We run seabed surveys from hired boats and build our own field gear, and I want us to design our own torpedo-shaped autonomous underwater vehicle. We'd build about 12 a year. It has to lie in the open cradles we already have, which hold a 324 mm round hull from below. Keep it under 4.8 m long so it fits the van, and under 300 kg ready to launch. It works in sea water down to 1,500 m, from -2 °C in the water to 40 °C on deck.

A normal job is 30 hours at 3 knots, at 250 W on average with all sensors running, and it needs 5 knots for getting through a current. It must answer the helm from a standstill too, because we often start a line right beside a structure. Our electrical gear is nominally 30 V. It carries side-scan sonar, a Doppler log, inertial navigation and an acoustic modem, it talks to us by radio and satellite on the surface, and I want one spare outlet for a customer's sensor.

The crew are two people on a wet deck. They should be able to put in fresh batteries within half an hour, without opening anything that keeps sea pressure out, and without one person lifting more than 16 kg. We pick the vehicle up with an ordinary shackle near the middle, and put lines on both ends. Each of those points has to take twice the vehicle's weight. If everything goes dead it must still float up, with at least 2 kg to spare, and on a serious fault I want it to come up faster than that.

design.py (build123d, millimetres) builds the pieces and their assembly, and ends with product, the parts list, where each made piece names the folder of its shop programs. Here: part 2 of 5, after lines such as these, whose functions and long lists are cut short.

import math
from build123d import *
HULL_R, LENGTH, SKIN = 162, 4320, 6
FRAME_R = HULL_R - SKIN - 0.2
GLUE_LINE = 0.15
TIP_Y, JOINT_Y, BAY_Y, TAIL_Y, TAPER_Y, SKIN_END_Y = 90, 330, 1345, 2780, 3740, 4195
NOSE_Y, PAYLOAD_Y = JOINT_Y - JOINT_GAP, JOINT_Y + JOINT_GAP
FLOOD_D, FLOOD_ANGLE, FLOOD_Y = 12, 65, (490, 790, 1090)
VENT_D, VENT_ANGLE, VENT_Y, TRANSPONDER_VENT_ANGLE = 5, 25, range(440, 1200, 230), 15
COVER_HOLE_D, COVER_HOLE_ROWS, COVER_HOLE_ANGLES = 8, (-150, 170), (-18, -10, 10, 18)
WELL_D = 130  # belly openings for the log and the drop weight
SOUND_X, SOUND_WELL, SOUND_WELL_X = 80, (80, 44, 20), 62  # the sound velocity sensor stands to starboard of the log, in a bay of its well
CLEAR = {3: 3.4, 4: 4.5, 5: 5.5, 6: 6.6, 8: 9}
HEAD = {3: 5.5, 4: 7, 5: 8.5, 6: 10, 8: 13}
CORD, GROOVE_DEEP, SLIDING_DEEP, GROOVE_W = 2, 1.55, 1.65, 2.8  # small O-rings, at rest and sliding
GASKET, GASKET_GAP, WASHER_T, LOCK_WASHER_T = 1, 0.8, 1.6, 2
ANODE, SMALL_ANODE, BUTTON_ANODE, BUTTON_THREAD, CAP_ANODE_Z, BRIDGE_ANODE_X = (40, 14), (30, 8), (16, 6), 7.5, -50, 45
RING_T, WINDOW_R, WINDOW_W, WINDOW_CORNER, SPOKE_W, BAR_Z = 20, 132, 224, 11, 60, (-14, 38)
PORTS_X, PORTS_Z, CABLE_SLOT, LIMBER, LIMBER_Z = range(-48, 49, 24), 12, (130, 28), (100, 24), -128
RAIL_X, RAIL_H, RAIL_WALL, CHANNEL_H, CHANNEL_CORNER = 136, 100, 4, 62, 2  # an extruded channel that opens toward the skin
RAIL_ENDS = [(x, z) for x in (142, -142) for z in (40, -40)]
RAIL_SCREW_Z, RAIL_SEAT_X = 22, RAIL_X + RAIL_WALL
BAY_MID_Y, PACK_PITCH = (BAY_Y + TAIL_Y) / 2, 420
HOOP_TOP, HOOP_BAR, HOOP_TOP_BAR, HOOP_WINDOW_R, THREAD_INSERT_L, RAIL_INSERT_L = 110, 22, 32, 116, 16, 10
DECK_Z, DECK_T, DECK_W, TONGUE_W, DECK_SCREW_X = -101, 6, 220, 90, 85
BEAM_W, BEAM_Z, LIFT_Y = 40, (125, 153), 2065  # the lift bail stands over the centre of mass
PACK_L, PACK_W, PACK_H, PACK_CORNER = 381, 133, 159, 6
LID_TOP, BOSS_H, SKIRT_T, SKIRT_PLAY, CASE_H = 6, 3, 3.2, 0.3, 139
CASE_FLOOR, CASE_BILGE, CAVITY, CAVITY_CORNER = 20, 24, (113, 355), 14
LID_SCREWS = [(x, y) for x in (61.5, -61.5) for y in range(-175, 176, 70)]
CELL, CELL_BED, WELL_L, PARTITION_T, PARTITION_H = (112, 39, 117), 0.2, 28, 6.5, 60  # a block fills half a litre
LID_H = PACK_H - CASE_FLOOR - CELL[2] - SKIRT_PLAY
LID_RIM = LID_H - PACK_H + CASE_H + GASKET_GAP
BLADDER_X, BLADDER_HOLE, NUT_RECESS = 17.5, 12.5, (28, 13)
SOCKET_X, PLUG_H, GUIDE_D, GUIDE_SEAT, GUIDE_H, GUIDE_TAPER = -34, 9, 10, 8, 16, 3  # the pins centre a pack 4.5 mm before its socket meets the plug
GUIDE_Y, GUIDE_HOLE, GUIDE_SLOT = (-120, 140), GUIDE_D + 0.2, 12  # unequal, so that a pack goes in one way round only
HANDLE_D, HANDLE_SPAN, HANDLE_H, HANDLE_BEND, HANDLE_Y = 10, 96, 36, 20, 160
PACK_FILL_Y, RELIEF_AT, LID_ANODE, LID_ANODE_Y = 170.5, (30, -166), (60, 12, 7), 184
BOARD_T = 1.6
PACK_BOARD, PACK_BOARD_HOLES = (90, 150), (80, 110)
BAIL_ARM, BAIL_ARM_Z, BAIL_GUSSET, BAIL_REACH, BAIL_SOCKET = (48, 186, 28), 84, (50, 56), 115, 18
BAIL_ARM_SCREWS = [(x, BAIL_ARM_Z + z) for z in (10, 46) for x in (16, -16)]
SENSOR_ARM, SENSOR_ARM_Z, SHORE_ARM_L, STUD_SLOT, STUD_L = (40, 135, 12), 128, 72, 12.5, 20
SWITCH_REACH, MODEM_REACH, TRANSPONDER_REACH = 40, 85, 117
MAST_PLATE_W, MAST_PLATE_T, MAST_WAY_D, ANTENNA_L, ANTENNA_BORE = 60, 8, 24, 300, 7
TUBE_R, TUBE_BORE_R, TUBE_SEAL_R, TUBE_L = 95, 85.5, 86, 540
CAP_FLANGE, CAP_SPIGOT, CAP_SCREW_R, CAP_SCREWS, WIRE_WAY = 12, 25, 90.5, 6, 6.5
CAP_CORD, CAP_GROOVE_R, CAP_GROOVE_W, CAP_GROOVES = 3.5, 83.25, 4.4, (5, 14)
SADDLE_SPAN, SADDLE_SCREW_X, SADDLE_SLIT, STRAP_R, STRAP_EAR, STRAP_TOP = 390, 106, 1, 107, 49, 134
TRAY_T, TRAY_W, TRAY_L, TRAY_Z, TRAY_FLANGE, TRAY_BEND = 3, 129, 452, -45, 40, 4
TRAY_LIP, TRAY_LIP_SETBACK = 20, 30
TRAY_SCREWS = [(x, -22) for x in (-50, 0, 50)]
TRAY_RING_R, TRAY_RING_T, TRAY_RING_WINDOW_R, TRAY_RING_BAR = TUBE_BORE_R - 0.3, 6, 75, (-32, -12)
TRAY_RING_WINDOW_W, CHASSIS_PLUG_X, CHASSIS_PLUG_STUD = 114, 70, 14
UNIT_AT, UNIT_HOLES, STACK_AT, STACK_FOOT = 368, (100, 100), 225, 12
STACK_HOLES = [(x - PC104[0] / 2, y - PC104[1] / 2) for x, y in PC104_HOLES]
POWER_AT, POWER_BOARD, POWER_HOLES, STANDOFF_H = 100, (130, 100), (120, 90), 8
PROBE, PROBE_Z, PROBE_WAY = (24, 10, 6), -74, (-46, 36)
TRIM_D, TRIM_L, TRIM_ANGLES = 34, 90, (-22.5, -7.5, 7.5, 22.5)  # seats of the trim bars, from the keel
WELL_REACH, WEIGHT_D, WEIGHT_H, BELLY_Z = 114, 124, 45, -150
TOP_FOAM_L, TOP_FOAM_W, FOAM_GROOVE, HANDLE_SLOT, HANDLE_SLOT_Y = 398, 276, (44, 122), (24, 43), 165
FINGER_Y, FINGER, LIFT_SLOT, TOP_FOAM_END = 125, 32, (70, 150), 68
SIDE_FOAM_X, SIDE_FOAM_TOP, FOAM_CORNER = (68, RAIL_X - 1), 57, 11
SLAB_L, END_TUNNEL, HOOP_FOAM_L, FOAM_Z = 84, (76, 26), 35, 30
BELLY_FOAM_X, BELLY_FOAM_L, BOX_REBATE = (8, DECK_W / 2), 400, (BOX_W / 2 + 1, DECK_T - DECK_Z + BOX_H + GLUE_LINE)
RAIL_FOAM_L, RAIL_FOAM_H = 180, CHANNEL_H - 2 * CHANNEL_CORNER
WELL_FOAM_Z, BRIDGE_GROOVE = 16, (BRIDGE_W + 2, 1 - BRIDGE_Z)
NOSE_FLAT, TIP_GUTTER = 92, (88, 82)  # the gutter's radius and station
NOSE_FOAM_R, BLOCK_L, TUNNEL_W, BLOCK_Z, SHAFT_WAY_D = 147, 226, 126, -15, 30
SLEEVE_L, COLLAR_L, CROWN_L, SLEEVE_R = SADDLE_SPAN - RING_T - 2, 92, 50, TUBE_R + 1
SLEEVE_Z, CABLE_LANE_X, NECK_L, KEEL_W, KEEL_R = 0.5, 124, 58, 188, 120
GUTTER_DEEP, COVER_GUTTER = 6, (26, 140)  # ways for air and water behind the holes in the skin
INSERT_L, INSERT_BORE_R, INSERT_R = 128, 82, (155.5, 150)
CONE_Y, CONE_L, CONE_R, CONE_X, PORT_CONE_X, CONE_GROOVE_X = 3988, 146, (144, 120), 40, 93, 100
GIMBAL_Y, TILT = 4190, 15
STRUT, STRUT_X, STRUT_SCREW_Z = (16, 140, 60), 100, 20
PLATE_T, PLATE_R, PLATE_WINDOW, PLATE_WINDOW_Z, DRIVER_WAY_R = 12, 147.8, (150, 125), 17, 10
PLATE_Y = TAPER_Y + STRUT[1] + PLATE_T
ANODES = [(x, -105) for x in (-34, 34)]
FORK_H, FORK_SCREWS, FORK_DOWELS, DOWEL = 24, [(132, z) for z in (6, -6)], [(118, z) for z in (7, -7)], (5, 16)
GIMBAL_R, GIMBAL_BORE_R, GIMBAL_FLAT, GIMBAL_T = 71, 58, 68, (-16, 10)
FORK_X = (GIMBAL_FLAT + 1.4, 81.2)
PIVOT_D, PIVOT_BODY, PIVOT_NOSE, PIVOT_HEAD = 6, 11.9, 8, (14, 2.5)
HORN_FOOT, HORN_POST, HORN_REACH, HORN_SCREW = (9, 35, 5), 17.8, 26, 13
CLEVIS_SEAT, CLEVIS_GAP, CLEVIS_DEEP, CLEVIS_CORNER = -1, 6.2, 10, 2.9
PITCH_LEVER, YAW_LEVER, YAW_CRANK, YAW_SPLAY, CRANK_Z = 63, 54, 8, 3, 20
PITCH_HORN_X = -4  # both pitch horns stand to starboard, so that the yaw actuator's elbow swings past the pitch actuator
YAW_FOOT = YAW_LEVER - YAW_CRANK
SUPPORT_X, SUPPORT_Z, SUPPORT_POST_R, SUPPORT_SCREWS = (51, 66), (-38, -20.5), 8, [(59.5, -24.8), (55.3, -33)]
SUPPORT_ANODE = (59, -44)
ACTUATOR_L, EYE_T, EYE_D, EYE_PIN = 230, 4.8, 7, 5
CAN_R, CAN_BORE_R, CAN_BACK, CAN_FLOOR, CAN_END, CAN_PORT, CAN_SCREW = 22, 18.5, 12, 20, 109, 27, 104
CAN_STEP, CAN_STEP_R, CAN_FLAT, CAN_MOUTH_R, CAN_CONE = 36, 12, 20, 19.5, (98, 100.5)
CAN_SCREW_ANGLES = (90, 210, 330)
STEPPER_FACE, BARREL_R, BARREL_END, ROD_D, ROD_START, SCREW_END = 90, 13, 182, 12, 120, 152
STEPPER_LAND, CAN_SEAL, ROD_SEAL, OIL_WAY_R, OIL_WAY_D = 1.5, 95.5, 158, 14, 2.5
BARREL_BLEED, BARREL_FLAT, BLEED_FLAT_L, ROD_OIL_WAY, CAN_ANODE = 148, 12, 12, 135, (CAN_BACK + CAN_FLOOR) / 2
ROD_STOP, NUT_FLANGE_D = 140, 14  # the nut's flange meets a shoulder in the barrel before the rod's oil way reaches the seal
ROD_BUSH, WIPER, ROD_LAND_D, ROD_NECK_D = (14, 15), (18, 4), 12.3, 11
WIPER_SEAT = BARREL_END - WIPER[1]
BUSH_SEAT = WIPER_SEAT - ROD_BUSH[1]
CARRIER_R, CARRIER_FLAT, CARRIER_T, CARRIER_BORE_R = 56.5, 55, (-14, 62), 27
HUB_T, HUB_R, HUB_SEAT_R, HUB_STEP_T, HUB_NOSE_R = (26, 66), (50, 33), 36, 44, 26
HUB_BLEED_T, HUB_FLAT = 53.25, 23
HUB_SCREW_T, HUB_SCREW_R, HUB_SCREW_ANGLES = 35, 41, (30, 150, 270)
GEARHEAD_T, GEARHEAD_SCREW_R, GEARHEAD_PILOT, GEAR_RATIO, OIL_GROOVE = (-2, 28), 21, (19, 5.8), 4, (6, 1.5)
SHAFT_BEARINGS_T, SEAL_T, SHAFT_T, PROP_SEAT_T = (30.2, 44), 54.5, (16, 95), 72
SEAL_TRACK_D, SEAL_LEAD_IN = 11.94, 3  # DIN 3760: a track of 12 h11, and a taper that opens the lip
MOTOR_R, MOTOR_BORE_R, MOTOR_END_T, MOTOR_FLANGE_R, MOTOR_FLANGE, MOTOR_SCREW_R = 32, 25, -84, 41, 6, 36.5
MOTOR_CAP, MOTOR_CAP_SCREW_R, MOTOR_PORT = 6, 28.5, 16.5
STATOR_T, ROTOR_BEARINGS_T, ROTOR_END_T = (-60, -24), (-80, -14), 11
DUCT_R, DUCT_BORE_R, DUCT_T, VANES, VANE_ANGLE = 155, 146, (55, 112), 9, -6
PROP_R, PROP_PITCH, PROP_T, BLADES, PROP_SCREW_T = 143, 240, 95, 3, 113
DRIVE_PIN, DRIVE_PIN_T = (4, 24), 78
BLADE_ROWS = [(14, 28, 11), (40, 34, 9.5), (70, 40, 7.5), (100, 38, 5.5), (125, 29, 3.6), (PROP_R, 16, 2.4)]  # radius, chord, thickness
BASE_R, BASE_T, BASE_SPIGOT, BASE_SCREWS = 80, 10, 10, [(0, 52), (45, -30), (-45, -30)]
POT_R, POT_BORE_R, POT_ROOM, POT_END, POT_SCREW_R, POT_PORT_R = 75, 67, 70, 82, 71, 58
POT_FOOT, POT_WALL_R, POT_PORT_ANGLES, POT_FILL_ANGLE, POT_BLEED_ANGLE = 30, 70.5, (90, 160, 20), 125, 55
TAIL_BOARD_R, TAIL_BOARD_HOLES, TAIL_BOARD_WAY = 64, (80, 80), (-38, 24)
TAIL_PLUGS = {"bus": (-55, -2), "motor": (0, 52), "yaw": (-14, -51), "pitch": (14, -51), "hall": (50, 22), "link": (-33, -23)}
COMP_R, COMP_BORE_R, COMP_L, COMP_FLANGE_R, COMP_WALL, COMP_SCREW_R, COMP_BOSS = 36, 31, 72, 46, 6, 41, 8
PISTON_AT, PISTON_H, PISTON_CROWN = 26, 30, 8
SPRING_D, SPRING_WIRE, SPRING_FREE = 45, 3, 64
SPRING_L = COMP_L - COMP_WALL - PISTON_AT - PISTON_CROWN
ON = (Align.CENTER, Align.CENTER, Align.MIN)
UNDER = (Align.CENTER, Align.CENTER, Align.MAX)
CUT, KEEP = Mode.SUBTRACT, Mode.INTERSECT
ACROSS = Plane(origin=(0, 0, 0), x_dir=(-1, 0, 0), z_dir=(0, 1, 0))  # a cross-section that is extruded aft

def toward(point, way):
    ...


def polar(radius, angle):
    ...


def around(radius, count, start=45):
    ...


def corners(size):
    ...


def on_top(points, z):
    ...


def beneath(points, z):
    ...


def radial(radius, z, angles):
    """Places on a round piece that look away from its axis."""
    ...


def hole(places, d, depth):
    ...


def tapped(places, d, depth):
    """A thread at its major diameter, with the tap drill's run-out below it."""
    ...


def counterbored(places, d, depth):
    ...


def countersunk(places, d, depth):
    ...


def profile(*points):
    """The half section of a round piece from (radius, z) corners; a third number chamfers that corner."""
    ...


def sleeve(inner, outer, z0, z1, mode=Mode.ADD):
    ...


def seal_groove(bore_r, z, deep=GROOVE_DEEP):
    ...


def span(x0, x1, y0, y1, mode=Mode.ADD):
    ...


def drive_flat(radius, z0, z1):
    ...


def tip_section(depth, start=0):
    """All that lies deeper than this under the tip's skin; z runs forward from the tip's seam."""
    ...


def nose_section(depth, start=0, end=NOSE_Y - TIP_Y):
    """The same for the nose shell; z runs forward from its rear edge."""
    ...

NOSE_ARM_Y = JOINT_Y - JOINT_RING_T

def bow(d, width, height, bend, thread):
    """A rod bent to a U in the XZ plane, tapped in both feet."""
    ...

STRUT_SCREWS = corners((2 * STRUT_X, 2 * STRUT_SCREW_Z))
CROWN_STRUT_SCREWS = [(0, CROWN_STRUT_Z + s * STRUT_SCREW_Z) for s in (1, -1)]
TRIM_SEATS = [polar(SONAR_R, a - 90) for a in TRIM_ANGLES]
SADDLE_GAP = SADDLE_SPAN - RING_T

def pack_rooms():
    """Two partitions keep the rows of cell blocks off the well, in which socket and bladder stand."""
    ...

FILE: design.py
def guide_holes():
    with BuildSketch() as holes:
        with Locations((0, GUIDE_Y[0])):
            Circle(GUIDE_HOLE / 2)
        with Locations((0, GUIDE_Y[1])):
            SlotOverall(GUIDE_SLOT, GUIDE_HOLE, rotation=90)
    return holes.sketch


def nut_recess():
    """Room for the bladder's nut and a spanner; it is open to the bilge, so that the sea reaches the bladder."""
    with BuildSketch() as recess:
        with Locations((BLADDER_X + PACK_W / 4, 0)):
            SlotCenterToCenter(PACK_W / 2, NUT_RECESS[0])
    return recess.sketch


def make_pack_case():
    with BuildPart() as case:
        with BuildSketch(Plane.XZ) as section:
            span(-PACK_W / 2, PACK_W / 2, 0, CASE_H)
            chamfer(section.vertices().group_by(Axis.Y)[0], CASE_BILGE)
        extrude(amount=PACK_L / 2, both=True)
        with BuildSketch():
            RectangleRounded(PACK_W, PACK_L, PACK_CORNER)
        extrude(amount=CASE_H, mode=KEEP)
        with BuildSketch(Plane.XY.offset(CASE_FLOOR + PARTITION_H)):
            RectangleRounded(*CAVITY, CAVITY_CORNER)
        extrude(amount=CASE_H, mode=CUT)
        extrude(Pos(0, 0, CASE_FLOOR) * pack_rooms(), PARTITION_H, mode=CUT)
        tapped(on_top(LID_SCREWS, CASE_H), 4, 14.5)
        tapped(beneath([(SOCKET_X, 0)], 0), 20, CASE_FLOOR)
        extrude(nut_recess(), NUT_RECESS[1], mode=CUT)
        hole(beneath([(BLADDER_X, 0)], 0), BLADDER_HOLE, CASE_FLOOR)
        extrude(guide_holes(), GUIDE_H + 1, mode=CUT)
    return case.part


def make_pack_gasket():
    with BuildPart() as gasket:
        with BuildSketch():
            RectangleRounded(PACK_W, PACK_L, PACK_CORNER)
            RectangleRounded(*CAVITY, CAVITY_CORNER, mode=CUT)
        extrude(amount=GASKET)
        hole(on_top(LID_SCREWS, GASKET), CLEAR[4], GASKET)
    return gasket.part


HANDLE_FEET = corners((HANDLE_SPAN, 2 * HANDLE_Y))


def make_pack_lid():
    """Its skirt centres it in the case and keeps the cell blocks down."""
    ceiling = LID_H - LID_TOP
    skirt, room = ((CAVITY[0] - 2 * inset, CAVITY[1] - 2 * inset, CAVITY_CORNER - inset) for inset in (SKIRT_PLAY, SKIRT_PLAY + SKIRT_T))
    with BuildPart() as lid:
        with BuildSketch(Plane.XY.offset(LID_RIM)):
            RectangleRounded(PACK_W, PACK_L, PACK_CORNER)
        extrude(amount=LID_TOP)
        with BuildSketch():
            RectangleRounded(*skirt)
        extrude(amount=LID_H)
        with BuildSketch():
            RectangleRounded(*room)
        extrude(amount=ceiling - BOSS_H, mode=CUT)
        with BuildSketch():  # two ribs stay to carry and cool the board
            RectangleRounded(*room)
            with Locations((0, PACK_BOARD_HOLES[1] / 2), (0, -PACK_BOARD_HOLES[1] / 2)):
                Rectangle(PACK_W, 8, mode=CUT)
            fillet([v for v in vertices() if abs(v.Y) < PACK_BOARD[1] / 2], room[2])
        extrude(amount=ceiling, mode=CUT)
        hole(beneath(LID_SCREWS, LID_RIM), CLEAR[4], LID_TOP)
        hole(on_top(HANDLE_FEET, LID_H), CLEAR[5], LID_TOP)
        hole(on_top(HANDLE_FEET, LID_H), 8, GASKET_GAP)  # seat of an O-ring under each handle foot
        tapped([Pos(0, PACK_FILL_Y, LID_H)], 6, LID_TOP)
        tapped([Pos(*RELIEF_AT, LID_H)], 10, LID_TOP)
        tapped([Pos(0, LID_ANODE_Y, LID_RIM + LID_TOP)], 4, LID_TOP)
        tapped(beneath(corners(PACK_BOARD_HOLES), ceiling - BOSS_H), 3, 5.5)
    return lid.part


def make_pack_handle():
    return bow(HANDLE_D, HANDLE_SPAN, HANDLE_H, HANDLE_BEND, 5)


def bare_board(outline, holes):
    with BuildPart() as board:
        extrude(outline, BOARD_T)
        hole(on_top(corners(holes), BOARD_T), 3.2, BOARD_T)
    return board.part


def make_pack_board():
    return bare_board(RectangleRounded(*PACK_BOARD, 3), PACK_BOARD_HOLES)


def make_power_board():
    return bare_board(RectangleRounded(*POWER_BOARD, 3), POWER_HOLES)


def make_tail_board():
    with BuildSketch() as outline:
        Circle(TAIL_BOARD_R)
        with Locations(TAIL_BOARD_WAY):
            Circle(5, mode=CUT)
        with Locations(TAIL_PLUGS["motor"]), Locations((10.9, -2.4), (-10.9, -2.4)):  # pegs of a Mega-Fit header
            Circle(1.5, mode=CUT)
    return bare_board(outline.sketch, TAIL_BOARD_HOLES)


# ---------------------------------------------------------------- pressure housings

CAP_HOLES = around(CAP_SCREW_R, CAP_SCREWS, 30)
CAP_PORTS = [(x, PORTS_Z) for x in PORTS_X]


def make_housing_tube():
    end, seat = TUBE_L / 2, TUBE_L / 2 - CAP_SPIGOT - 2
    with BuildPart() as tube:
        half = [(TUBE_R, end, 0.5), (TUBE_SEAL_R + 1, end), (TUBE_SEAL_R, end - 3), (TUBE_SEAL_R, seat), (TUBE_BORE_R, seat - 1)]
        revolve(profile(*half, *[(r, -z, *c) for r, z, *c in half[::-1]]), Axis.Z)
        tapped(on_top(CAP_HOLES, end) + beneath(CAP_HOLES, -end), 4, 10)
    return tube.part


def make_housing_cap():
    """z = 0 seats on the tube, and the spigot stands up into it."""
    r = TUBE_SEAL_R - 0.05
    with BuildPart() as cap:
        revolve(profile((0, -CAP_FLANGE), (TUBE_R, -CAP_FLANGE, 1), (TUBE_R, 0), (r, 0), (r, CAP_SPIGOT, 1), (0, CAP_SPIGOT)), Axis.Z)
        for z in CAP_GROOVES:
            sleeve(CAP_GROOVE_R, TUBE_R, z, z + CAP_GROOVE_W, CUT)
        hole(beneath(CAP_HOLES, -CAP_FLANGE), CLEAR[4], CAP_FLANGE)
        tapped(beneath(CAP_PORTS, -CAP_FLANGE), 12, 14)
        hole(beneath(CAP_PORTS, -CAP_FLANGE), WIRE_WAY, CAP_FLANGE + CAP_SPIGOT)
        tapped(on_top(TRAY_SCREWS, CAP_SPIGOT), 4, 11)
        tapped(beneath([(0, CAP_ANODE_Z)], -CAP_FLANGE), 6, 14)
    return cap.part


def make_chassis_tray():
    """Its flange at y = 0 is screwed to the front cap and the other to the tray ring; a lip along each side keeps it straight."""
    with BuildPart() as tray:
        for plane, width, height, length in ((Plane.YZ, TRAY_L, TRAY_FLANGE, TRAY_W), (Plane.XZ, TRAY_W + 2 * (TRAY_BEND + TRAY_T), TRAY_LIP, TRAY_L - 2 * TRAY_LIP_SETBACK)):
            with BuildSketch(Pos(0, TRAY_L / 2) * plane.location) as section:
                span(-width / 2, width / 2, 0, height)
                span(TRAY_T - width / 2, width / 2 - TRAY_T, TRAY_T, height, CUT)
                fillet(section.vertices().group_by(Axis.Y)[1], TRAY_BEND)
                fillet(section.vertices().group_by(Axis.Y)[0], TRAY_BEND + TRAY_T)
            extrude(amount=length / 2, both=True)
        hole([toward((x, 0, z - TRAY_Z), (0, -1, 0)) for x, z in TRAY_SCREWS], CLEAR[4], TRAY_T)
        tapped([toward((x, TRAY_L, z - TRAY_Z), (0, 1, 0)) for x, z in TRAY_SCREWS], 4, TRAY_T)
        hole(on_top(TRAY_UNIT_HOLES, TRAY_T), CLEAR[4], TRAY_T)
        hole(on_top(TRAY_STACK_HOLES, TRAY_T), CLEAR[3], TRAY_T)
        hole(on_top([PROBE_WAY], TRAY_T), CLEAR[8], TRAY_T)
        tapped(on_top(TRAY_BOARD_HOLES, TRAY_T), 3, TRAY_T)
    return tray.part


def make_tray_ring():
    """It carries the tray's free end and the two connectors for the rear cap's leads, and slides over the seal bore without marking it."""
    with BuildPart() as ring:
        Cylinder(TRAY_RING_R, TRAY_RING_T, align=ON)
        with BuildSketch() as windows:
            Circle(TRAY_RING_WINDOW_R)
            Rectangle(TRAY_RING_WINDOW_W, 2 * TUBE_R, mode=KEEP)
            span(-TUBE_R, TUBE_R, *TRAY_RING_BAR, CUT)
            fillet([v for v in windows.vertices() if abs(v.Y) > 1], 6)
        extrude(amount=TRAY_RING_T, mode=CUT)
        hole(on_top(TRAY_SCREWS, TRAY_RING_T), CLEAR[4], TRAY_RING_T)
        tapped(on_top(CHASSIS_PLUGS, TRAY_RING_T), 16, TRAY_RING_T)
    return ring.part


CHASSIS_PLUGS = [(s * CHASSIS_PLUG_X, PORTS_Z) for s in (1, -1)]
TRAY_UNIT_HOLES = [(x, y + UNIT_AT) for x, y in corners(UNIT_HOLES)]
TRAY_STACK_HOLES = [(x, y + STACK_AT) for x, y in STACK_HOLES]
TRAY_BOARD_HOLES = [(x, y + POWER_AT) for x, y in corners(POWER_HOLES)]


# ---------------------------------------------------------------- foam

def gutter_axes(angles):
    """On both sides of the crown."""
    return [polar(FRAME_R + FOAM_CORNER - GUTTER_DEEP, 90 + a) for a in sorted({s * a for a in angles for s in (1, -1)})]


def segment(z, groove=None, arch=False, gutters=()):
    """What lies inside the skin and clear of the rails above z, less a groove (width, floor) along the crown and gutters at some angles; an arch straddles a housing."""
    with BuildSketch() as section:
        Circle(FRAME_R)
        span(-HULL_R, HULL_R, z, HULL_R, KEEP)
        for s in (1, -1):
            span(s * (RAIL_X - 1), s * HULL_R, -RAIL_H / 2, RAIL_H / 2, CUT)
        if arch:
            Circle(SLEEVE_R, mode=CUT)
        if groove:
            span(-groove[0] / 2, groove[0] / 2, groove[1], HULL_R, CUT)
        for x, height in gutter_axes(gutters):
            with Locations((x, height + HULL_R / 2)):
                SlotCenterToCenter(HULL_R, 2 * FOAM_CORNER, rotation=90, mode=CUT)
    return ACROSS * section.sketch


def channel(x0, x1, z0, z1):
    """Cuts a way with round corners along a slab."""
    with BuildSketch(Plane.XZ, mode=Mode.PRIVATE) as section, Locations(((x0 + x1) / 2, (z0 + z1) / 2)):
        RectangleRounded(abs(x1 - x0), z1 - z0, FOAM_CORNER)
    extrude(section.sketch, COLLAR_L, both=True, mode=CUT)


def rail_lanes():
    for s in (1, -1):
        channel(s * CABLE_LANE_X, s * 2 * HULL_R, -RAIL_H / 2, RAIL_H / 2)


ARM_SLOT = (BAIL_ARM[0] + 4, BAIL_ARM[1] + 28, BAIL_ARM_Z - 10)  # width, reach and floor


def make_nose_foam():
    """Its flat to starboard offsets the weight of the yaw actuator to port; a step behind the tip's vents lets that side flood."""
    seam, bond = NOSE_Y - TIP_Y, SKIN + GLUE_LINE
    with BuildPart() as foam:
        revolve(nose_section(bond, start=NOSE_Y - NOSE_ARM_Y + 1), Axis.Z)
        revolve(Pos(0, 0, seam) * tip_section(bond), Axis.Z)
        sleeve(NOSE_FOAM_R, HULL_R, 0, seam, CUT)
        sleeve(TIP_GUTTER[0], HULL_R, NOSE_Y - TIP_GUTTER[1], NOSE_Y, CUT)
        split(bisect_by=Plane.YZ.offset(-NOSE_FLAT))
        with BuildSketch(Plane.XZ.offset(-HULL_R)):
            RectangleRounded(ARM_SLOT[0], 2 * ARM_SLOT[1], 11)
        extrude(amount=HULL_R - ARM_SLOT[2], mode=CUT)
    return foam.part


def foam_openings(lift_slot):
    with BuildSketch() as openings:
        with Locations((0, FINGER_Y)):
            RectangleRounded(FINGER, FINGER, 11)
        with Locations((0, LIFT_Y - BAY_MID_Y if lift_slot else -FINGER_Y)):
            RectangleRounded(*LIFT_SLOT, 25) if lift_slot else RectangleRounded(FINGER, FINGER, 11)
    return openings.sketch


COVER_GUTTERS_Y = [LIFT_Y - BAY_MID_Y + y for y in COVER_HOLE_ROWS]


def pack_foam(lift_slot, overhang=0):
    base = DECK_Z + PACK_H
    with BuildPart() as foam:
        extrude(Pos(0, overhang / 2) * segment(base, FOAM_GROOVE), (TOP_FOAM_L + overhang) / 2, both=True)
        Box(TOP_FOAM_W, 2 * TOP_FOAM_L, 2 * HULL_R, mode=KEEP)
        with Locations((0, HANDLE_SLOT_Y, base), (0, -HANDLE_SLOT_Y, base)):
            Box(2 * HULL_R, *HANDLE_SLOT, align=ON, mode=CUT)
        extrude(foam_openings(lift_slot), HULL_R, mode=CUT)
        if lift_slot:
            with Locations(*[(0, y, COVER_GUTTER[1]) for y in COVER_GUTTERS_Y]):
                Box(2 * HULL_R, COVER_GUTTER[0], HULL_R, align=ON, mode=CUT)
    return foam.part


def make_top_foam():
    return pack_foam(False, TOP_FOAM_END)


def make_middle_foam():
    return pack_foam(True)


def make_side_foam():
    with BuildPart() as foam:
        with BuildSketch(Plane.XZ):
            Circle(FRAME_R)
            span(*SIDE_FOAM_X, DECK_Z, SIDE_FOAM_TOP, KEEP)
        extrude(amount=PACK_L / 2, both=True)
    return foam.part


def make_end_foam():
    """It stands on the deck at each end of the bay, over the bladder and the connectors and between the section bolts."""
    with BuildPart() as foam:
        with BuildSketch(Plane.XZ):
            Circle(SIDE_FOAM_X[1])
            span(-HULL_R, HULL_R, DECK_Z, SIDE_FOAM_TOP, KEEP)
        extrude(amount=SLAB_L / 2, both=True)
        channel(-END_TUNNEL[0] / 2, END_TUNNEL[0] / 2, -HULL_R, END_TUNNEL[1])
    return foam.part


def make_hoop_foam():
    with BuildPart() as foam:
        with BuildSketch(Plane.XZ) as section:
            Circle(HOOP_WINDOW_R - GLUE_LINE)
            span(-HULL_R, HULL_R, DECK_Z + HOOP_BAR + GLUE_LINE, SIDE_FOAM_TOP, KEEP)
            fillet(section.vertices().group_by(Axis.Y)[0], WINDOW_CORNER)
        extrude(amount=HOOP_FOAM_L / 2, both=True)
    return foam.part


def make_belly_foam():
    """Modelled keel up. It is bonded into the belly and comes off with it; it takes the push of a chock to the deck, and leaves a drain along the keel."""
    with BuildPart() as foam:
        with BuildSketch(Plane.XZ):
            Circle(FRAME_R)
            span(*BELLY_FOAM_X, DECK_T - DECK_Z + GLUE_LINE, HULL_R, KEEP)
            span(0, BOX_REBATE[0], 0, BOX_REBATE[1], CUT)
        extrude(amount=BELLY_FOAM_L / 2, both=True)
    return foam.part


def rail_foam_stations(ends, frames):
    """As many strips as go between the heads of the frame screws."""
    edges = [ends[0], *(y + s * (HEAD[6] / 2 + 1) for y in sorted(frames) for s in (-1, 1)), ends[1]]
    gaps = [(a, b, int((b - a) / RAIL_FOAM_L)) for a, b in zip(edges[::2], edges[1::2])]
    return [a + (k + 0.5) * (b - a) / count for a, b, count in gaps for k in range(count)]


def make_rail_foam():
    """It fills a rail's channel, and backs the seam of the shells."""
    with BuildPart() as foam:
        with BuildSketch(Plane.XZ):
            Circle(FRAME_R)
            span(-RAIL_FOAM_H / 2, RAIL_FOAM_H / 2, RAIL_SEAT_X + GLUE_LINE, HULL_R, KEEP)
        extrude(amount=RAIL_FOAM_L / 2, both=True)
    return foam.part


ARM_GROOVE = (142, SENSOR_ARM_Z - SENSOR_ARM[2] / 2 - 1)  # as wide as the vents round the transponder lie
PLATE_GROOVE = (MAST_PLATE_W + 26, STRAP_TOP - 8)
SIDE_GUTTERS, ALL_GUTTERS = (FLOOD_ANGLE,), (0, VENT_ANGLE, FLOOD_ANGLE)


def sound_well(side):
    with BuildSketch() as well:
        with Locations((side * SOUND_WELL_X, 0)):
            RectangleRounded(*SOUND_WELL)
    return well.sketch


def bridge_block(grooved):
    """It lies on the rails over a bridge, with a cable tunnel beneath."""
    with BuildPart() as foam:
        extrude(segment(BLOCK_Z, ARM_GROOVE if grooved else None, gutters=SIDE_GUTTERS), BLOCK_L / 2, both=True)
        Box(TUNNEL_W, BLOCK_L, 2 * FOAM_Z, mode=CUT)
        if grooved:
            hole([Pos(0, TRANSPONDER_REACH - WELL_REACH, HULL_R)], SHAFT_WAY_D, HULL_R)
        else:
            extrude(sound_well(-1), FOAM_Z, both=True, mode=CUT)
    return foam.part


def make_bridge_foam():
    return bridge_block(True)


def make_plain_bridge_foam():
    return bridge_block(False)


def make_well_foam():
    with BuildPart() as foam:
        extrude(segment(WELL_FOAM_Z), BLOCK_L / 2, both=True)
        Box(2 * HULL_R, *BRIDGE_GROOVE, align=ON, mode=CUT)
        hole([Pos(0, 0, HULL_R)], WELL_D, HULL_R)
        extrude(sound_well(1), HULL_R, mode=CUT)
    return foam.part


def housing_sleeve(groove, gutters):
    with BuildPart() as foam:
        extrude(segment(SLEEVE_Z, groove, True, gutters), SLEEVE_L / 2, both=True)
    return foam.part


def make_sleeve_foam():
    return housing_sleeve(PLATE_GROOVE, SIDE_GUTTERS)


def make_plain_sleeve_foam():
    return housing_sleeve(None, ALL_GUTTERS)


def collar(length, gutters=(), channels=()):
    with BuildPart() as foam:
        extrude(segment(SLEEVE_Z, arch=True, gutters=gutters), length / 2, both=True)
        rail_lanes()
        for x0, x1, floor in channels:
            channel(x0, x1, floor, 2 * HULL_R)
    return foam.part


def make_collar_foam():
    return collar(COLLAR_L, ALL_GUTTERS)


def make_neck_foam():
    return collar(NECK_L, channels=[(-PLATE_GROOVE[0] / 2, PLATE_GROOVE[0] / 2, ARM_GROOVE[1])])


def trim_channels():
    """Room for a bar on each of a saddle's four seats: both sides, and the floor's distance under the hull's axis."""
    (_, inner), (x, outer), room = *TRIM_SEATS[2:], TRIM_D / 2 + 1
    return [(-x, x, -inner - room), (-x - room, room - x, -outer - room), (x - room, x + room, -outer - room)]


def make_trim_foam():
    """Modelled keel up. It lies round the trim bars of the tail section."""
    return collar(COLLAR_L, channels=trim_channels())


def make_keel_foam():
    """It lies under the payload housing, clear of the sonar arrays and the trim bars."""
    with BuildPart() as foam:
        with BuildSketch(Plane.XZ) as section:
            Circle(FRAME_R)
            span(-KEEL_W / 2, KEEL_W / 2, -HULL_R, 0, KEEP)
            Circle(KEEL_R)
            span(-HULL_R, HULL_R, -HULL_R, -SLEEVE_Z, KEEP)
            fillet([v for v in section.vertices() if abs(abs(v.X) - KEEL_W / 2) < 0.01 and v.Y > -KEEL_R], FOAM_CORNER)
            Circle(SLEEVE_R, mode=CUT)
        extrude(amount=SADDLE_GAP / 8, both=True)
        for x0, x1, floor in trim_channels():
            channel(x0, x1, -2 * HULL_R, -floor)
    return foam.part


def make_bilge_foam():
    with BuildPart() as foam:
        extrude(segment(FOAM_Z), SLAB_L / 2, both=True)
        rail_lanes()
    return foam.part


def make_crown_foam():
    with BuildPart() as foam:
        extrude(segment(FOAM_Z, (SENSOR_ARM[0] + 4, 85)), CROWN_L / 2, both=True)
        fillet(foam.edges().filter_by(Axis.Y).group_by(Axis.Z)[-2], FOAM_CORNER)
        rail_lanes()
    return foam.part


INSERT_FLAT, INSERT_NOTCH = STRUT[0] / 2 + 1, (STRUT[2] + 0.4, STRUT_X + STRUT[0] / 2 + 0.2)  # the notch's width and floor


def make_tail_insert():
    """It is pushed onto a side strut and shut in by the shells; with it drawn off, a driver reaches the tailcone's screws."""
    with BuildPart() as foam:
        with Locations(ACROSS):
            Cone(*INSERT_R, INSERT_L)
            Cylinder(INSERT_BORE_R, INSERT_L, mode=CUT)
        split(bisect_by=Plane.XY.offset(INSERT_FLAT))
        Box(INSERT_NOTCH[0], INSERT_L, 2 * INSERT_NOTCH[1], mode=CUT)
    return foam.part


CONE_GROOVE = (FORK_H + 2 * GLUE_LINE, CONE_GROOVE_X)


def cone_block(flat):
    """It straddles a frame arm, clear of what the gimbal sweeps."""
    with BuildPart() as foam:
        with Locations(ACROSS):
            Cone(*CONE_R, CONE_L)
        split(bisect_by=Plane.XY.offset(flat))
        with Locations((0, 0, CONE_GROOVE[1])):
            Box(CONE_GROOVE[0], CONE_L, HULL_R, align=ON, mode=CUT)
    return foam.part


def make_cone_foam():
    return cone_block(CONE_X)


def make_port_cone_foam():
    return cone_block(PORT_CONE_X)


# ---------------------------------------------------------------- tail frame and gimbal

def make_tail_strut():
    with BuildPart() as strut:
        Box(*STRUT)
        tapped([toward((0, s * STRUT[1] / 2, z), (0, s, 0)) for s in (1, -1) for z in (STRUT_SCREW_Z, -STRUT_SCREW_Z)], 8, 22)
    return strut.part


PITCH_HORN_SCREWS = [(PITCH_HORN_X + s * HORN_SCREW, -PITCH_LEVER) for s in (1, -1)]
BOTH_FORK_SCREWS, BOTH_FORK_DOWELS = ([(s * x, z) for s in (1, -1) for x, z in holes] for holes in (FORK_SCREWS, FORK_DOWELS))


def make_steering_plate():
    with BuildPart() as plate:
        with BuildSketch():
            Circle(PLATE_R)
            with Locations((0, PLATE_WINDOW_Z)):
                RectangleRounded(*PLATE_WINDOW, 25, mode=CUT)
            with Locations(*RAIL_ENDS):  # a driver reaches the screws that hold the tailcone on the rails
                Circle(DRIVER_WAY_R, mode=CUT)
        extrude(amount=PLATE_T)
        counterbored(on_top(BOTH_FORK_SCREWS, PLATE_T), 6, PLATE_T)
        hole(on_top(BOTH_FORK_DOWELS, PLATE_T), DOWEL[0], PLATE_T)
        hole(on_top(STRUT_SCREWS + BAIL_ARM_SCREWS, PLATE_T), CLEAR[8], PLATE_T)
        countersunk(beneath(CROWN_STRUT_SCREWS, 0), 8, PLATE_T)
        tapped(on_top(PITCH_HORN_SCREWS, PLATE_T), 4, PLATE_T)
        tapped(on_top(ANODES, PLATE_T), 6, PLATE_T)
    return plate.part

def make_frame_arm():
    (inner, outer), root = FORK_X, PLATE_Y - GIMBAL_Y
    with BuildPart() as arm:
        with BuildSketch() as plan:
            Polygon((outer, 11), (inner, 11), (inner, -18), (100, -114), (112, root + 20), (112, root), (142, root), (142, root + 20), (112, -110), (outer, -14), align=None)
            fillet([v for v in plan.vertices() if root < v.Y < 0], 20)
        extrude(amount=FORK_H / 2, both=True)
        tapped([toward((outer, 0, 0), (1, 0, 0))], 10, outer - inner)
        tapped([toward((x, root, z), (0, -1, 0)) for x, z in FORK_SCREWS], 6, 17)
        hole([toward((x, root, z), (0, -1, 0)) for x, z in FORK_DOWELS], DOWEL[0], DOWEL[1] / 2 + 2)
    return arm.part


def make_gimbal_ring():
    """z runs aft and x to starboard, as on all round pieces of the tail."""
    front, back = GIMBAL_T
    with BuildPart() as ring:
        with BuildSketch(Plane.XZ):
            Circle(GIMBAL_R)
            span(GIMBAL_BORE_R, 2 * GIMBAL_R, front, back, KEEP)
        revolve(axis=Axis.Z)
        Box(2 * GIMBAL_FLAT, 2 * GIMBAL_FLAT, 2 * GIMBAL_R, mode=KEEP)
        hole(radial(GIMBAL_FLAT, 0, (0, 180)), PIVOT_D + 2, 12)
        tapped(radial(GIMBAL_FLAT, 0, (90, 270)), 10, 12)
        tapped(beneath([(-x, z) for x, z in PITCH_HORN_SCREWS], front), 4, 9)
        hole(beneath([(-x, z) for x, z in SUPPORT_SCREWS], front), CLEAR[5], back - front)
    return ring.part


def make_pivot_pin():
    (head, height), r, end = PIVOT_HEAD, PIVOT_D / 2 - 0.015, -PIVOT_BODY - PIVOT_NOSE
    with BuildPart() as pin:
        revolve(profile((0, height), (head / 2, height, 0.5), (head / 2, 0), (4.2, 0), (4.2, -2), (5, -2), (5, -PIVOT_BODY, 0.7), (r, -PIVOT_BODY), (r, end, 0.5), (0, end)), Axis.Z)
        with Locations((0, 0, height)):
            Box(head + 2, 2, 1.5, align=UNDER, mode=CUT)
    return pin.part


def clevis(pin, corner=0):
    """A slot for an actuator's eye, open toward the place's x; the pin goes in against its z, and is screwed into the far cheek."""
    with BuildSketch(mode=Mode.PRIVATE) as slot, Locations((3, CLEVIS_SEAT + CLEVIS_GAP / 2)):
        RectangleRounded(2 * CLEVIS_DEEP + 6, CLEVIS_GAP, corner) if corner else Rectangle(2 * CLEVIS_DEEP + 6, CLEVIS_GAP)
    extrude(pin * (Plane.XZ * slot.sketch), 2 * CLEVIS_DEEP, both=True, mode=CUT)
    hole([pin * Pos(0, 0, HORN_POST / 2)], EYE_PIN + 0.1, HORN_POST / 2)
    tapped([pin * Pos(0, 0, CLEVIS_SEAT)], 4, 10)


def forked_horn(crank):
    """A forked bracket that takes an actuator's pin along y, so far beside its foot."""
    (width, length, foot), top = HORN_FOOT, HORN_REACH + 6
    with BuildPart() as horn:
        with BuildSketch(Plane.YZ):
            span(-length / 2, length / 2, 0, foot)
            span(-HORN_POST / 2, HORN_POST / 2, 0, CRANK_Z)
        extrude(amount=width / 2, both=True)
        with BuildSketch(Plane.XZ):
            span(-width / 2, width / 2 + crank, CRANK_Z, top)
        extrude(amount=HORN_POST / 2, both=True)
        hole(beneath([(0, HORN_SCREW), (0, -HORN_SCREW)], 0), CLEAR[4], foot)
        clevis(Location(Plane((crank, 0, HORN_REACH), x_dir=(0, 0, 1), z_dir=(0, 1, 0))))
    return horn.part


def make_horn():
    return forked_horn(0)


def make_yaw_horn():
    """Its head reaches out in front of the gimbal ring, which leaves the actuator a lever of 36 mm at full helm."""
    return forked_horn(YAW_CRANK)


YAW_PIN = Vector(YAW_LEVER, CARRIER_T[0] - HORN_REACH)
YAW_ANCHOR = YAW_PIN + Vector(*polar(ACTUATOR_L, YAW_SPLAY - 90))


def make_support_arm():
    (inner, outer), (low, high), face = SUPPORT_X, SUPPORT_Z, GIMBAL_T[0]
    x, y, r = YAW_ANCHOR.X, YAW_ANCHOR.Y, SUPPORT_POST_R
    with BuildPart() as arm:
        with BuildSketch(Plane.XY.offset(low)) as plan:
            Polygon((outer, face), (inner, face), (inner, face - 20), (x - r, y + 20), (x - r, y - 2 * r), (x + r, y - 2 * r), (x + r, y + 20), (outer, face - 20), align=None)
            fillet([v for v in plan.vertices() if y < v.Y < face], 30)
            fillet(plan.vertices().group_by(Axis.Y)[0], 6)
        extrude(amount=HORN_POST / 2 - low)
        with Locations((x, y + r, high)):
            Box(100, 2 * ACTUATOR_L, 50, align=(Align.CENTER, Align.MIN, Align.MIN), mode=CUT)
        clevis(Pos(x, y) * Rot(0, 0, 90), CLEVIS_CORNER)
        tapped([toward((sx, face, sz), (0, 1, 0)) for sx, sz in SUPPORT_SCREWS], 5, 11)
        tapped(beneath([SUPPORT_ANODE], low), 4, BUTTON_THREAD)
    return arm.part


# ---------------------------------------------------------------- linear actuator

def eye(z, z0, z1):
    """Two flats between z0 and z1, and the seat of a bush through them at z."""
    with Locations((0, EYE_T / 2 + 5, z0), (0, -EYE_T / 2 - 5, z0)):
        Box(20, 10, z1 - z0, align=ON, mode=CUT)
    hole([toward((0, EYE_T / 2, z), (0, 1, 0))], EYE_D, EYE_T)


def make_actuator_can():
    """The screw holes lie in a wider mouth, which the O-ring passes untouched."""
    with BuildPart() as can:
        revolve(profile((0, -7), (7, -7, 1), (7, CAN_BACK), (CAN_R, CAN_BACK, 1), (CAN_R, CAN_END), (CAN_MOUTH_R, CAN_END, 0.5), (CAN_MOUTH_R, CAN_CONE[1]),
                        (CAN_BORE_R, CAN_CONE[0]), (CAN_BORE_R, CAN_STEP), (CAN_STEP_R, CAN_STEP), (CAN_STEP_R, CAN_FLOOR), (0, CAN_FLOOR)), Axis.Z)
        with PolarLocations(CAN_FLAT + CAN_R / 2, 2, angular_range=180):  # flats for the hose fitting's seal and for the anode
            Box(CAN_R, 2 * CAN_R, CAN_STEP - 0.5, align=ON, mode=CUT)
        eye(0, -7, CAN_BACK - 2)
        hole(radial(CAN_R, CAN_SCREW, CAN_SCREW_ANGLES), CLEAR[3], 5)
        hole(radial(CAN_FLAT, CAN_PORT, (0,)), 10, 10)
        tapped(radial(CAN_FLAT, CAN_ANODE, (90,)), 4, BUTTON_THREAD)
    return can.part


def make_actuator_barrel():
    """The rod runs in a plastic bush behind a wiper, and touches no aluminium."""
    spigot, pilot, land, face = CAN_BORE_R - 0.05, CAN_MOUTH_R - 0.03, ROD_LAND_D / 2, STEPPER_FACE + STEPPER_LAND
    bush, wiper = ROD_BUSH[0] / 2, WIPER[0] / 2
    with BuildPart() as barrel:
        revolve(profile((8, STEPPER_FACE), (11, STEPPER_FACE), (11, face), (spigot, face, 0.8), (spigot, CAN_CONE[1]), (pilot, CAN_CONE[1], 0.4), (pilot, CAN_END),
                        (CAN_R, CAN_END), (CAN_R, CAN_END + 4, 1), (BARREL_R, CAN_END + 4), (BARREL_R, BARREL_END, 0.5), (wiper, BARREL_END, 0.3), (wiper, WIPER_SEAT),
                        (bush, WIPER_SEAT, 0.3), (bush, BUSH_SEAT), (land, BUSH_SEAT), (land, ROD_STOP), (7.5, ROD_STOP),
                        (7.5, STEPPER_FACE + 10), (8, STEPPER_FACE + 10)), Axis.Z)
        seal_groove(CAN_BORE_R, CAN_SEAL)
        seal_groove(ROD_D / 2 + SLIDING_DEEP, ROD_SEAL, SLIDING_DEEP)
        hole([Rot(0, 0, 30) * Pos(OIL_WAY_R, 0, face) * Rot(0, 150, 0) * Pos(0, 0, 1)], OIL_WAY_D, 18)  # lets the oil past the stepper
        with Locations(radial(BARREL_FLAT, BARREL_BLEED, (90,))):  # the bleed screw sits at the far end from the hose
            Box(BLEED_FLAT_L, 2 * BARREL_R, BARREL_R, align=ON, mode=CUT)
        hole(radial(BARREL_FLAT, BARREL_BLEED, (90,)), 4, BARREL_FLAT)
        tapped(radial(pilot, CAN_SCREW, CAN_SCREW_ANGLES), 3, 7)
    return barrel.part


def make_push_rod():
    """Its eye is necked to pass through the seal, which a taper then opens."""
    r, neck, end = ROD_D / 2 - 0.025, ROD_NECK_D / 2, ACTUATOR_L + 6
    with BuildPart() as rod:
        revolve(profile((0, ROD_START), (r, ROD_START, 0.3), (r, ACTUATOR_L - 15), (neck, ACTUATOR_L - 12), (neck, end, 1), (0, end)), Axis.Z)
        eye(ACTUATOR_L, ACTUATOR_L - 10, end)
        tapped(beneath([(0, 0)], ROD_START), 10, 11)
        hole(beneath([(0, 0)], ROD_START), 7, 50)
        hole(radial(ROD_D / 2, ROD_OIL_WAY, (90,)), OIL_WAY_D, ROD_D / 2)  # oil fills the bore behind the nut
    return rod.part


# ---------------------------------------------------------------- thruster

MOTOR_SCREWS, MOTOR_CAP_SCREWS, GEARHEAD_SCREWS = (around(r, 4) for r in (MOTOR_SCREW_R, MOTOR_CAP_SCREW_R, GEARHEAD_SCREW_R))
HUB_BLEED = radial(HUB_FLAT, HUB_BLEED_T, (270,))  # between the last bearing and the seal; gearhead and bearings are open, and pass the oil


def make_motor_carrier():
    (front, back), shoulder, room = CARRIER_T, SHAFT_BEARINGS_T[1] + 8, GEARHEAD_T[1] + 0.5
    with BuildPart() as carrier:
        with BuildSketch(Plane.XZ):
            Circle(CARRIER_R)
            span(0, 2 * CARRIER_R, front, HUB_T[0], KEEP)
        revolve(axis=Axis.Z)
        revolve(profile((0, HUB_T[0]), (HUB_SEAT_R, HUB_T[0]), (HUB_SEAT_R, HUB_STEP_T, 1), (HUB_NOSE_R, HUB_STEP_T), (HUB_NOSE_R, back, 1), (0, back)), Axis.Z)
        revolve(profile((0, front), (CARRIER_BORE_R + 1, front), (CARRIER_BORE_R, front + 2), (CARRIER_BORE_R, room), (14, room, 0.5), (14, shoulder),
                        (9.5, shoulder), (9.5, SEAL_T), (11, SEAL_T), (11, back - 0.5), (11.5, back), (0, back)), Axis.Z, mode=CUT)
        Box(4 * CARRIER_R, 2 * CARRIER_FLAT, 4 * CARRIER_R, mode=KEEP)
        hole(radial(CARRIER_FLAT, 0, (90, 270)), PIVOT_D + 2, 9)
        hole(radial(CARRIER_FLAT, 0, (90, 270)), PIVOT_D + 1.8, 11)
        tapped(beneath(MOTOR_SCREWS, front), 4, 12)
        tapped(beneath([(-YAW_FOOT, HORN_SCREW), (-YAW_FOOT, -HORN_SCREW)], front), 4, 9)
        tapped(radial(HUB_SEAT_R, HUB_SCREW_T, HUB_SCREW_ANGLES), 4, 9)
        with Locations(HUB_BLEED):
            Box(BLEED_FLAT_L, 2 * HUB_NOSE_R, HUB_NOSE_R, align=ON, mode=CUT)
        tapped(HUB_BLEED, 4, 5.2)
        hole(HUB_BLEED, 2, HUB_FLAT)
    return carrier.part


def oil_groove():
    """From the oil way in the motor housing's end wall to the room round the gearhead."""
    with BuildSketch(Plane.XY.offset(GEARHEAD_T[0])) as groove:
        SlotCenterPoint((CARRIER_BORE_R, 0), (GEARHEAD_SCREW_R, 0), OIL_GROOVE[0])
    return groove.sketch


def make_motor_housing():
    """One bore takes the rotor's bearing and the gearhead's pilot."""
    face, spigot, flange, seat = CARRIER_T[0], CARRIER_BORE_R - 0.025, CARRIER_T[0] - MOTOR_FLANGE, GEARHEAD_PILOT[0] / 2
    with BuildPart() as housing:
        revolve(profile((seat, GEARHEAD_T[0], 0.5), (spigot, GEARHEAD_T[0], 0.8), (spigot, face), (MOTOR_FLANGE_R, face), (MOTOR_FLANGE_R, flange, 0.5), (MOTOR_R, flange),
                        (MOTOR_R, MOTOR_END_T), (MOTOR_BORE_R, MOTOR_END_T, 0.8), (MOTOR_BORE_R, STATOR_T[1]), (24, STATOR_T[1]), (24, face), (seat, face, 0.3)), Axis.Z)
        seal_groove(CARRIER_BORE_R, face + 7)
        hole(on_top(MOTOR_SCREWS, face), CLEAR[4], MOTOR_FLANGE)
        tapped(on_top(GEARHEAD_SCREWS, GEARHEAD_T[0]), 3, GEARHEAD_T[0] - face)
        hole([Pos(GEARHEAD_SCREW_R, 0, GEARHEAD_T[0])], OIL_WAY_D, GEARHEAD_T[0] - face)
        extrude(oil_groove(), -OIL_GROOVE[1], mode=CUT)
        tapped(beneath(MOTOR_CAP_SCREWS, MOTOR_END_T), 3, 8)
    return housing.part


def make_motor_cap():
    back, spigot, seat = MOTOR_END_T - MOTOR_CAP, MOTOR_BORE_R - 0.025, ROTOR_BEARINGS_T[0]
    with BuildPart() as cap:
        revolve(profile((0, back), (MOTOR_R, back, 0.5), (MOTOR_R, MOTOR_END_T), (spigot, MOTOR_END_T), (spigot, seat + 6, 0.8),
                        (9.5, seat + 6, 0.3), (9.5, seat), (7.5, seat), (7.5, seat - 2), (0, seat - 2)), Axis.Z)
        seal_groove(MOTOR_BORE_R, MOTOR_END_T + 5)
        hole(beneath(MOTOR_CAP_SCREWS, back), CLEAR[3], MOTOR_CAP)
        tapped(beneath([(0, MOTOR_PORT)], back), 10, seat + 6 - back)
        tapped(beneath([(0, -MOTOR_PORT)], back), 4, BUTTON_THREAD)
    return cap.part


def make_rotor_shaft():
    (rear, front), end, seat = ROTOR_BEARINGS_T, ROTOR_END_T, 4.003  # bearing seats k5
    with BuildPart() as shaft:
        revolve(profile((0, rear), (seat, rear, 0.4), (seat, rear + 6), (5.5, rear + 6), (5.5, STATOR_T[0] - 5), (9, STATOR_T[0] - 5, 0.5), (9, STATOR_T[0]), (6.98, STATOR_T[0]),
                        (6.98, STATOR_T[1], 0.5), (5.5, STATOR_T[1]), (5.5, front), (seat, front), (seat, end, 0.4), (0, end)), Axis.Z)
        drive_flat(4, GEARHEAD_T[0], end)
    return shaft.part


def make_propeller_shaft():
    """The aft bearing slips over the seal's track, and grips only its own seat."""
    (front, back), (first, second), track, seat = SHAFT_T, SHAFT_BEARINGS_T, SEAL_TRACK_D / 2, 6.005  # bearing seats k6
    with BuildPart() as shaft:
        revolve(profile((0, front), (5, front, 0.5), (5, first - 1), (seat, first - 1, 0.5), (seat, first + 8), (8, first + 8), (8, second), (seat, second),
                        (seat, second + 8), (track, second + 9), (track, PROP_SEAT_T - SEAL_LEAD_IN), (5, PROP_SEAT_T), (5, back, 0.5), (0, back)), Axis.Z)
        drive_flat(5, front, GEARHEAD_T[1])
        hole(radial(5, DRIVE_PIN_T, (0,)), DRIVE_PIN[0] + 0.1, 10)
        tapped([Pos(0, 0, back)], 5, 14)
    return shaft.part


def foil(radius, t, chord, thickness, angle):
    """A blade's section at a radius along +y, its chord turned by angle from the axis."""
    return Pos(0, radius, t) * Rot(0, angle, 0) * (Plane(origin=(0, 0, 0), x_dir=(0, 0, 1), z_dir=(0, 1, 0)) * Face(Wire([Edge.make_ellipse(chord / 2, thickness / 2)])))


def make_duct():
    (lead, trail), (front, back) = DUCT_T, HUB_T
    with BuildPart() as vane:  # it swirls the water against the propeller's turn, and so takes up its torque
        loft([foil(30, 46, 30, 7, VANE_ANGLE), foil(DUCT_R - 4, 70, 18, 4, VANE_ANGLE)])
    with BuildPart() as duct:
        with BuildSketch(Plane.XZ):
            with BuildLine():
                ThreePointArc((DUCT_R - 6.5, lead + 3), (DUCT_R - 3.5, lead), (DUCT_R - 0.5, lead + 3))
                ThreePointArc((DUCT_R - 0.5, lead + 3), (DUCT_R, lead + 18), (DUCT_R - 5.5, trail))
                Line((DUCT_R - 5.5, trail), (DUCT_R - 7.5, trail))
                ThreePointArc((DUCT_R - 7.5, trail), (DUCT_BORE_R, lead + 33), (DUCT_R - 6.5, lead + 3))
            make_face()
        revolve(axis=Axis.Z)
        revolve(profile((0, front), (HUB_R[0], front), (HUB_R[1], back), (0, back)), Axis.Z)
        with PolarLocations(0, VANES):
            add(vane.part)
        sleeve(0, HUB_SEAT_R + 0.15, front, HUB_STEP_T + 0.5, CUT)
        sleeve(0, HUB_NOSE_R + 0.5, front, back, CUT)
        hole(radial(HUB_SCREW_R + 10, HUB_SCREW_T, HUB_SCREW_ANGLES), HEAD[4] + 1, 10)
        hole(radial(HUB_SCREW_R, HUB_SCREW_T, HUB_SCREW_ANGLES), CLEAR[4], 8)
        with Locations(HUB_BLEED):  # the bleed screw passes here
            Cylinder(4.5, HUB_R[0] - HUB_FLAT, align=ON, mode=CUT)
    return duct.part


def make_propeller():
    front, end = HUB_T[1] + 1.5, LENGTH - GIMBAL_Y
    with BuildPart() as blade:
        loft([foil(r, PROP_T, chord, thick, -math.degrees(math.atan(2 * math.pi * r / PROP_PITCH))) for r, chord, thick in BLADE_ROWS])
    with BuildPart() as propeller:
        revolve(profile((0, front), (HUB_R[1] - 0.5, front), (9, end, 1.5), (0, end)), Axis.Z)
        with PolarLocations(0, BLADES):
            add(blade.part)
        sleeve(0, 10, front, PROP_SEAT_T + 1, CUT)
        sleeve(0, 5.1, front, SHAFT_T[1], CUT)
        with Locations((0, 0, DRIVE_PIN_T + DRIVE_PIN[0] / 2 + 0.3)):  # the slot takes the drive pin and keeps it in
            Box(DRIVE_PIN[1] + 0.4, DRIVE_PIN[0] + 0.2, 20, align=UNDER, mode=CUT)
        hole([Pos(0, 0, end)], HEAD[5] + 1, end - PROP_SCREW_T)
        hole([Pos(0, 0, end)], CLEAR[5], end - SHAFT_T[1])
    return propeller.part


# ---------------------------------------------------------------- tail controller and compensator

POT_SCREWS, COMP_SCREWS = around(POT_SCREW_R, 4, 0), around(COMP_SCREW_R, 4)
POT_PORTS = [polar(POT_PORT_R, a) for a in POT_PORT_ANGLES]
POT_FILL, POT_BLEED = (Pos(*polar(POT_PORT_R, a), POT_END) for a in (POT_FILL_ANGLE, POT_BLEED_ANGLE))


def make_controller_base():
    spigot, top = POT_BORE_R - 0.04, BASE_T + BASE_SPIGOT
    with BuildPart() as base:
        revolve(profile((0, 0), (BASE_R, 0, 0.5), (BASE_R, BASE_T), (spigot, BASE_T), (spigot, top, 0.8), (0, top)), Axis.Z)
        seal_groove(POT_BORE_R, BASE_T + 5)
        counterbored(beneath(POT_SCREWS, 0), 4, BASE_T)
        tapped(beneath(BASE_SCREWS, 0), 6, 13.5)
        tapped(beneath([(0, PORTS_Z)], 0), 12, top)
        tapped(on_top(corners(TAIL_BOARD_HOLES), top), 3, 8)
    return base.part


def make_controller_housing():
    boss, top = COMP_BORE_R - 0.05, POT_END + COMP_BOSS
    with BuildPart() as pot:
        revolve(profile((POT_BORE_R, BASE_T, 0.8), (POT_R, BASE_T), (POT_R, POT_FOOT, 1), (POT_WALL_R, POT_FOOT), (POT_WALL_R, POT_END, 1),
                        (boss, POT_END), (boss, top, 0.8), (12, top), (12, POT_ROOM), (POT_BORE_R, POT_ROOM)), Axis.Z)
        seal_groove(COMP_BORE_R, POT_END + COMP_BOSS / 2)
        tapped(beneath(POT_SCREWS, BASE_T), 4, 12)
        tapped(on_top(COMP_SCREWS, POT_END), 4, 7.5)
        tapped(on_top(POT_PORTS, POT_END), 12, POT_END - POT_ROOM)
        tapped([POT_FILL], 10, POT_END - POT_ROOM)
        tapped([POT_BLEED], 6, POT_END - POT_ROOM)
    return pot.part


def make_compensator_cylinder():
    with BuildPart() as cylinder:
        revolve(profile((COMP_BORE_R, 0, 0.8), (COMP_FLANGE_R, 0), (COMP_FLANGE_R, COMP_WALL), (COMP_R, COMP_WALL), (COMP_R, COMP_L, 1),
                        (12, COMP_L), (12, COMP_L - COMP_WALL), (COMP_BORE_R, COMP_L - COMP_WALL)), Axis.Z)
        hole(beneath(COMP_SCREWS, 0), CLEAR[4], COMP_WALL)
    return cylinder.part


def make_compensator_piston():
    r, pocket = COMP_BORE_R - 0.1, SPRING_D / 2 + 1.5
    with BuildPart() as piston:
        revolve(profile((0, 0), (r, 0, 0.8), (r, PISTON_H, 0.8), (pocket, PISTON_H, 0.5), (pocket, PISTON_CROWN), (0, PISTON_CROWN)), Axis.Z)
        seal_groove(COMP_BORE_R, PISTON_CROWN / 2, SLIDING_DEEP)
        tapped([Pos(0, 0, PISTON_CROWN)], 4, PISTON_CROWN)
    return piston.part


def make_compensator_spring():
    with BuildPart() as spring:
        sleeve(SPRING_D / 2 - SPRING_WIRE, SPRING_D / 2, 0, SPRING_L)
    return spring.part


# ---------------------------------------------------------------- bought parts

def hexagon(across_flats, z0, z1, mode=Mode.ADD):
    extrude(Face(Wire.make_polygon([(*p, z0) for p in around(across_flats / math.sqrt(3), 6, 30)])), z1 - z0, mode=mode)
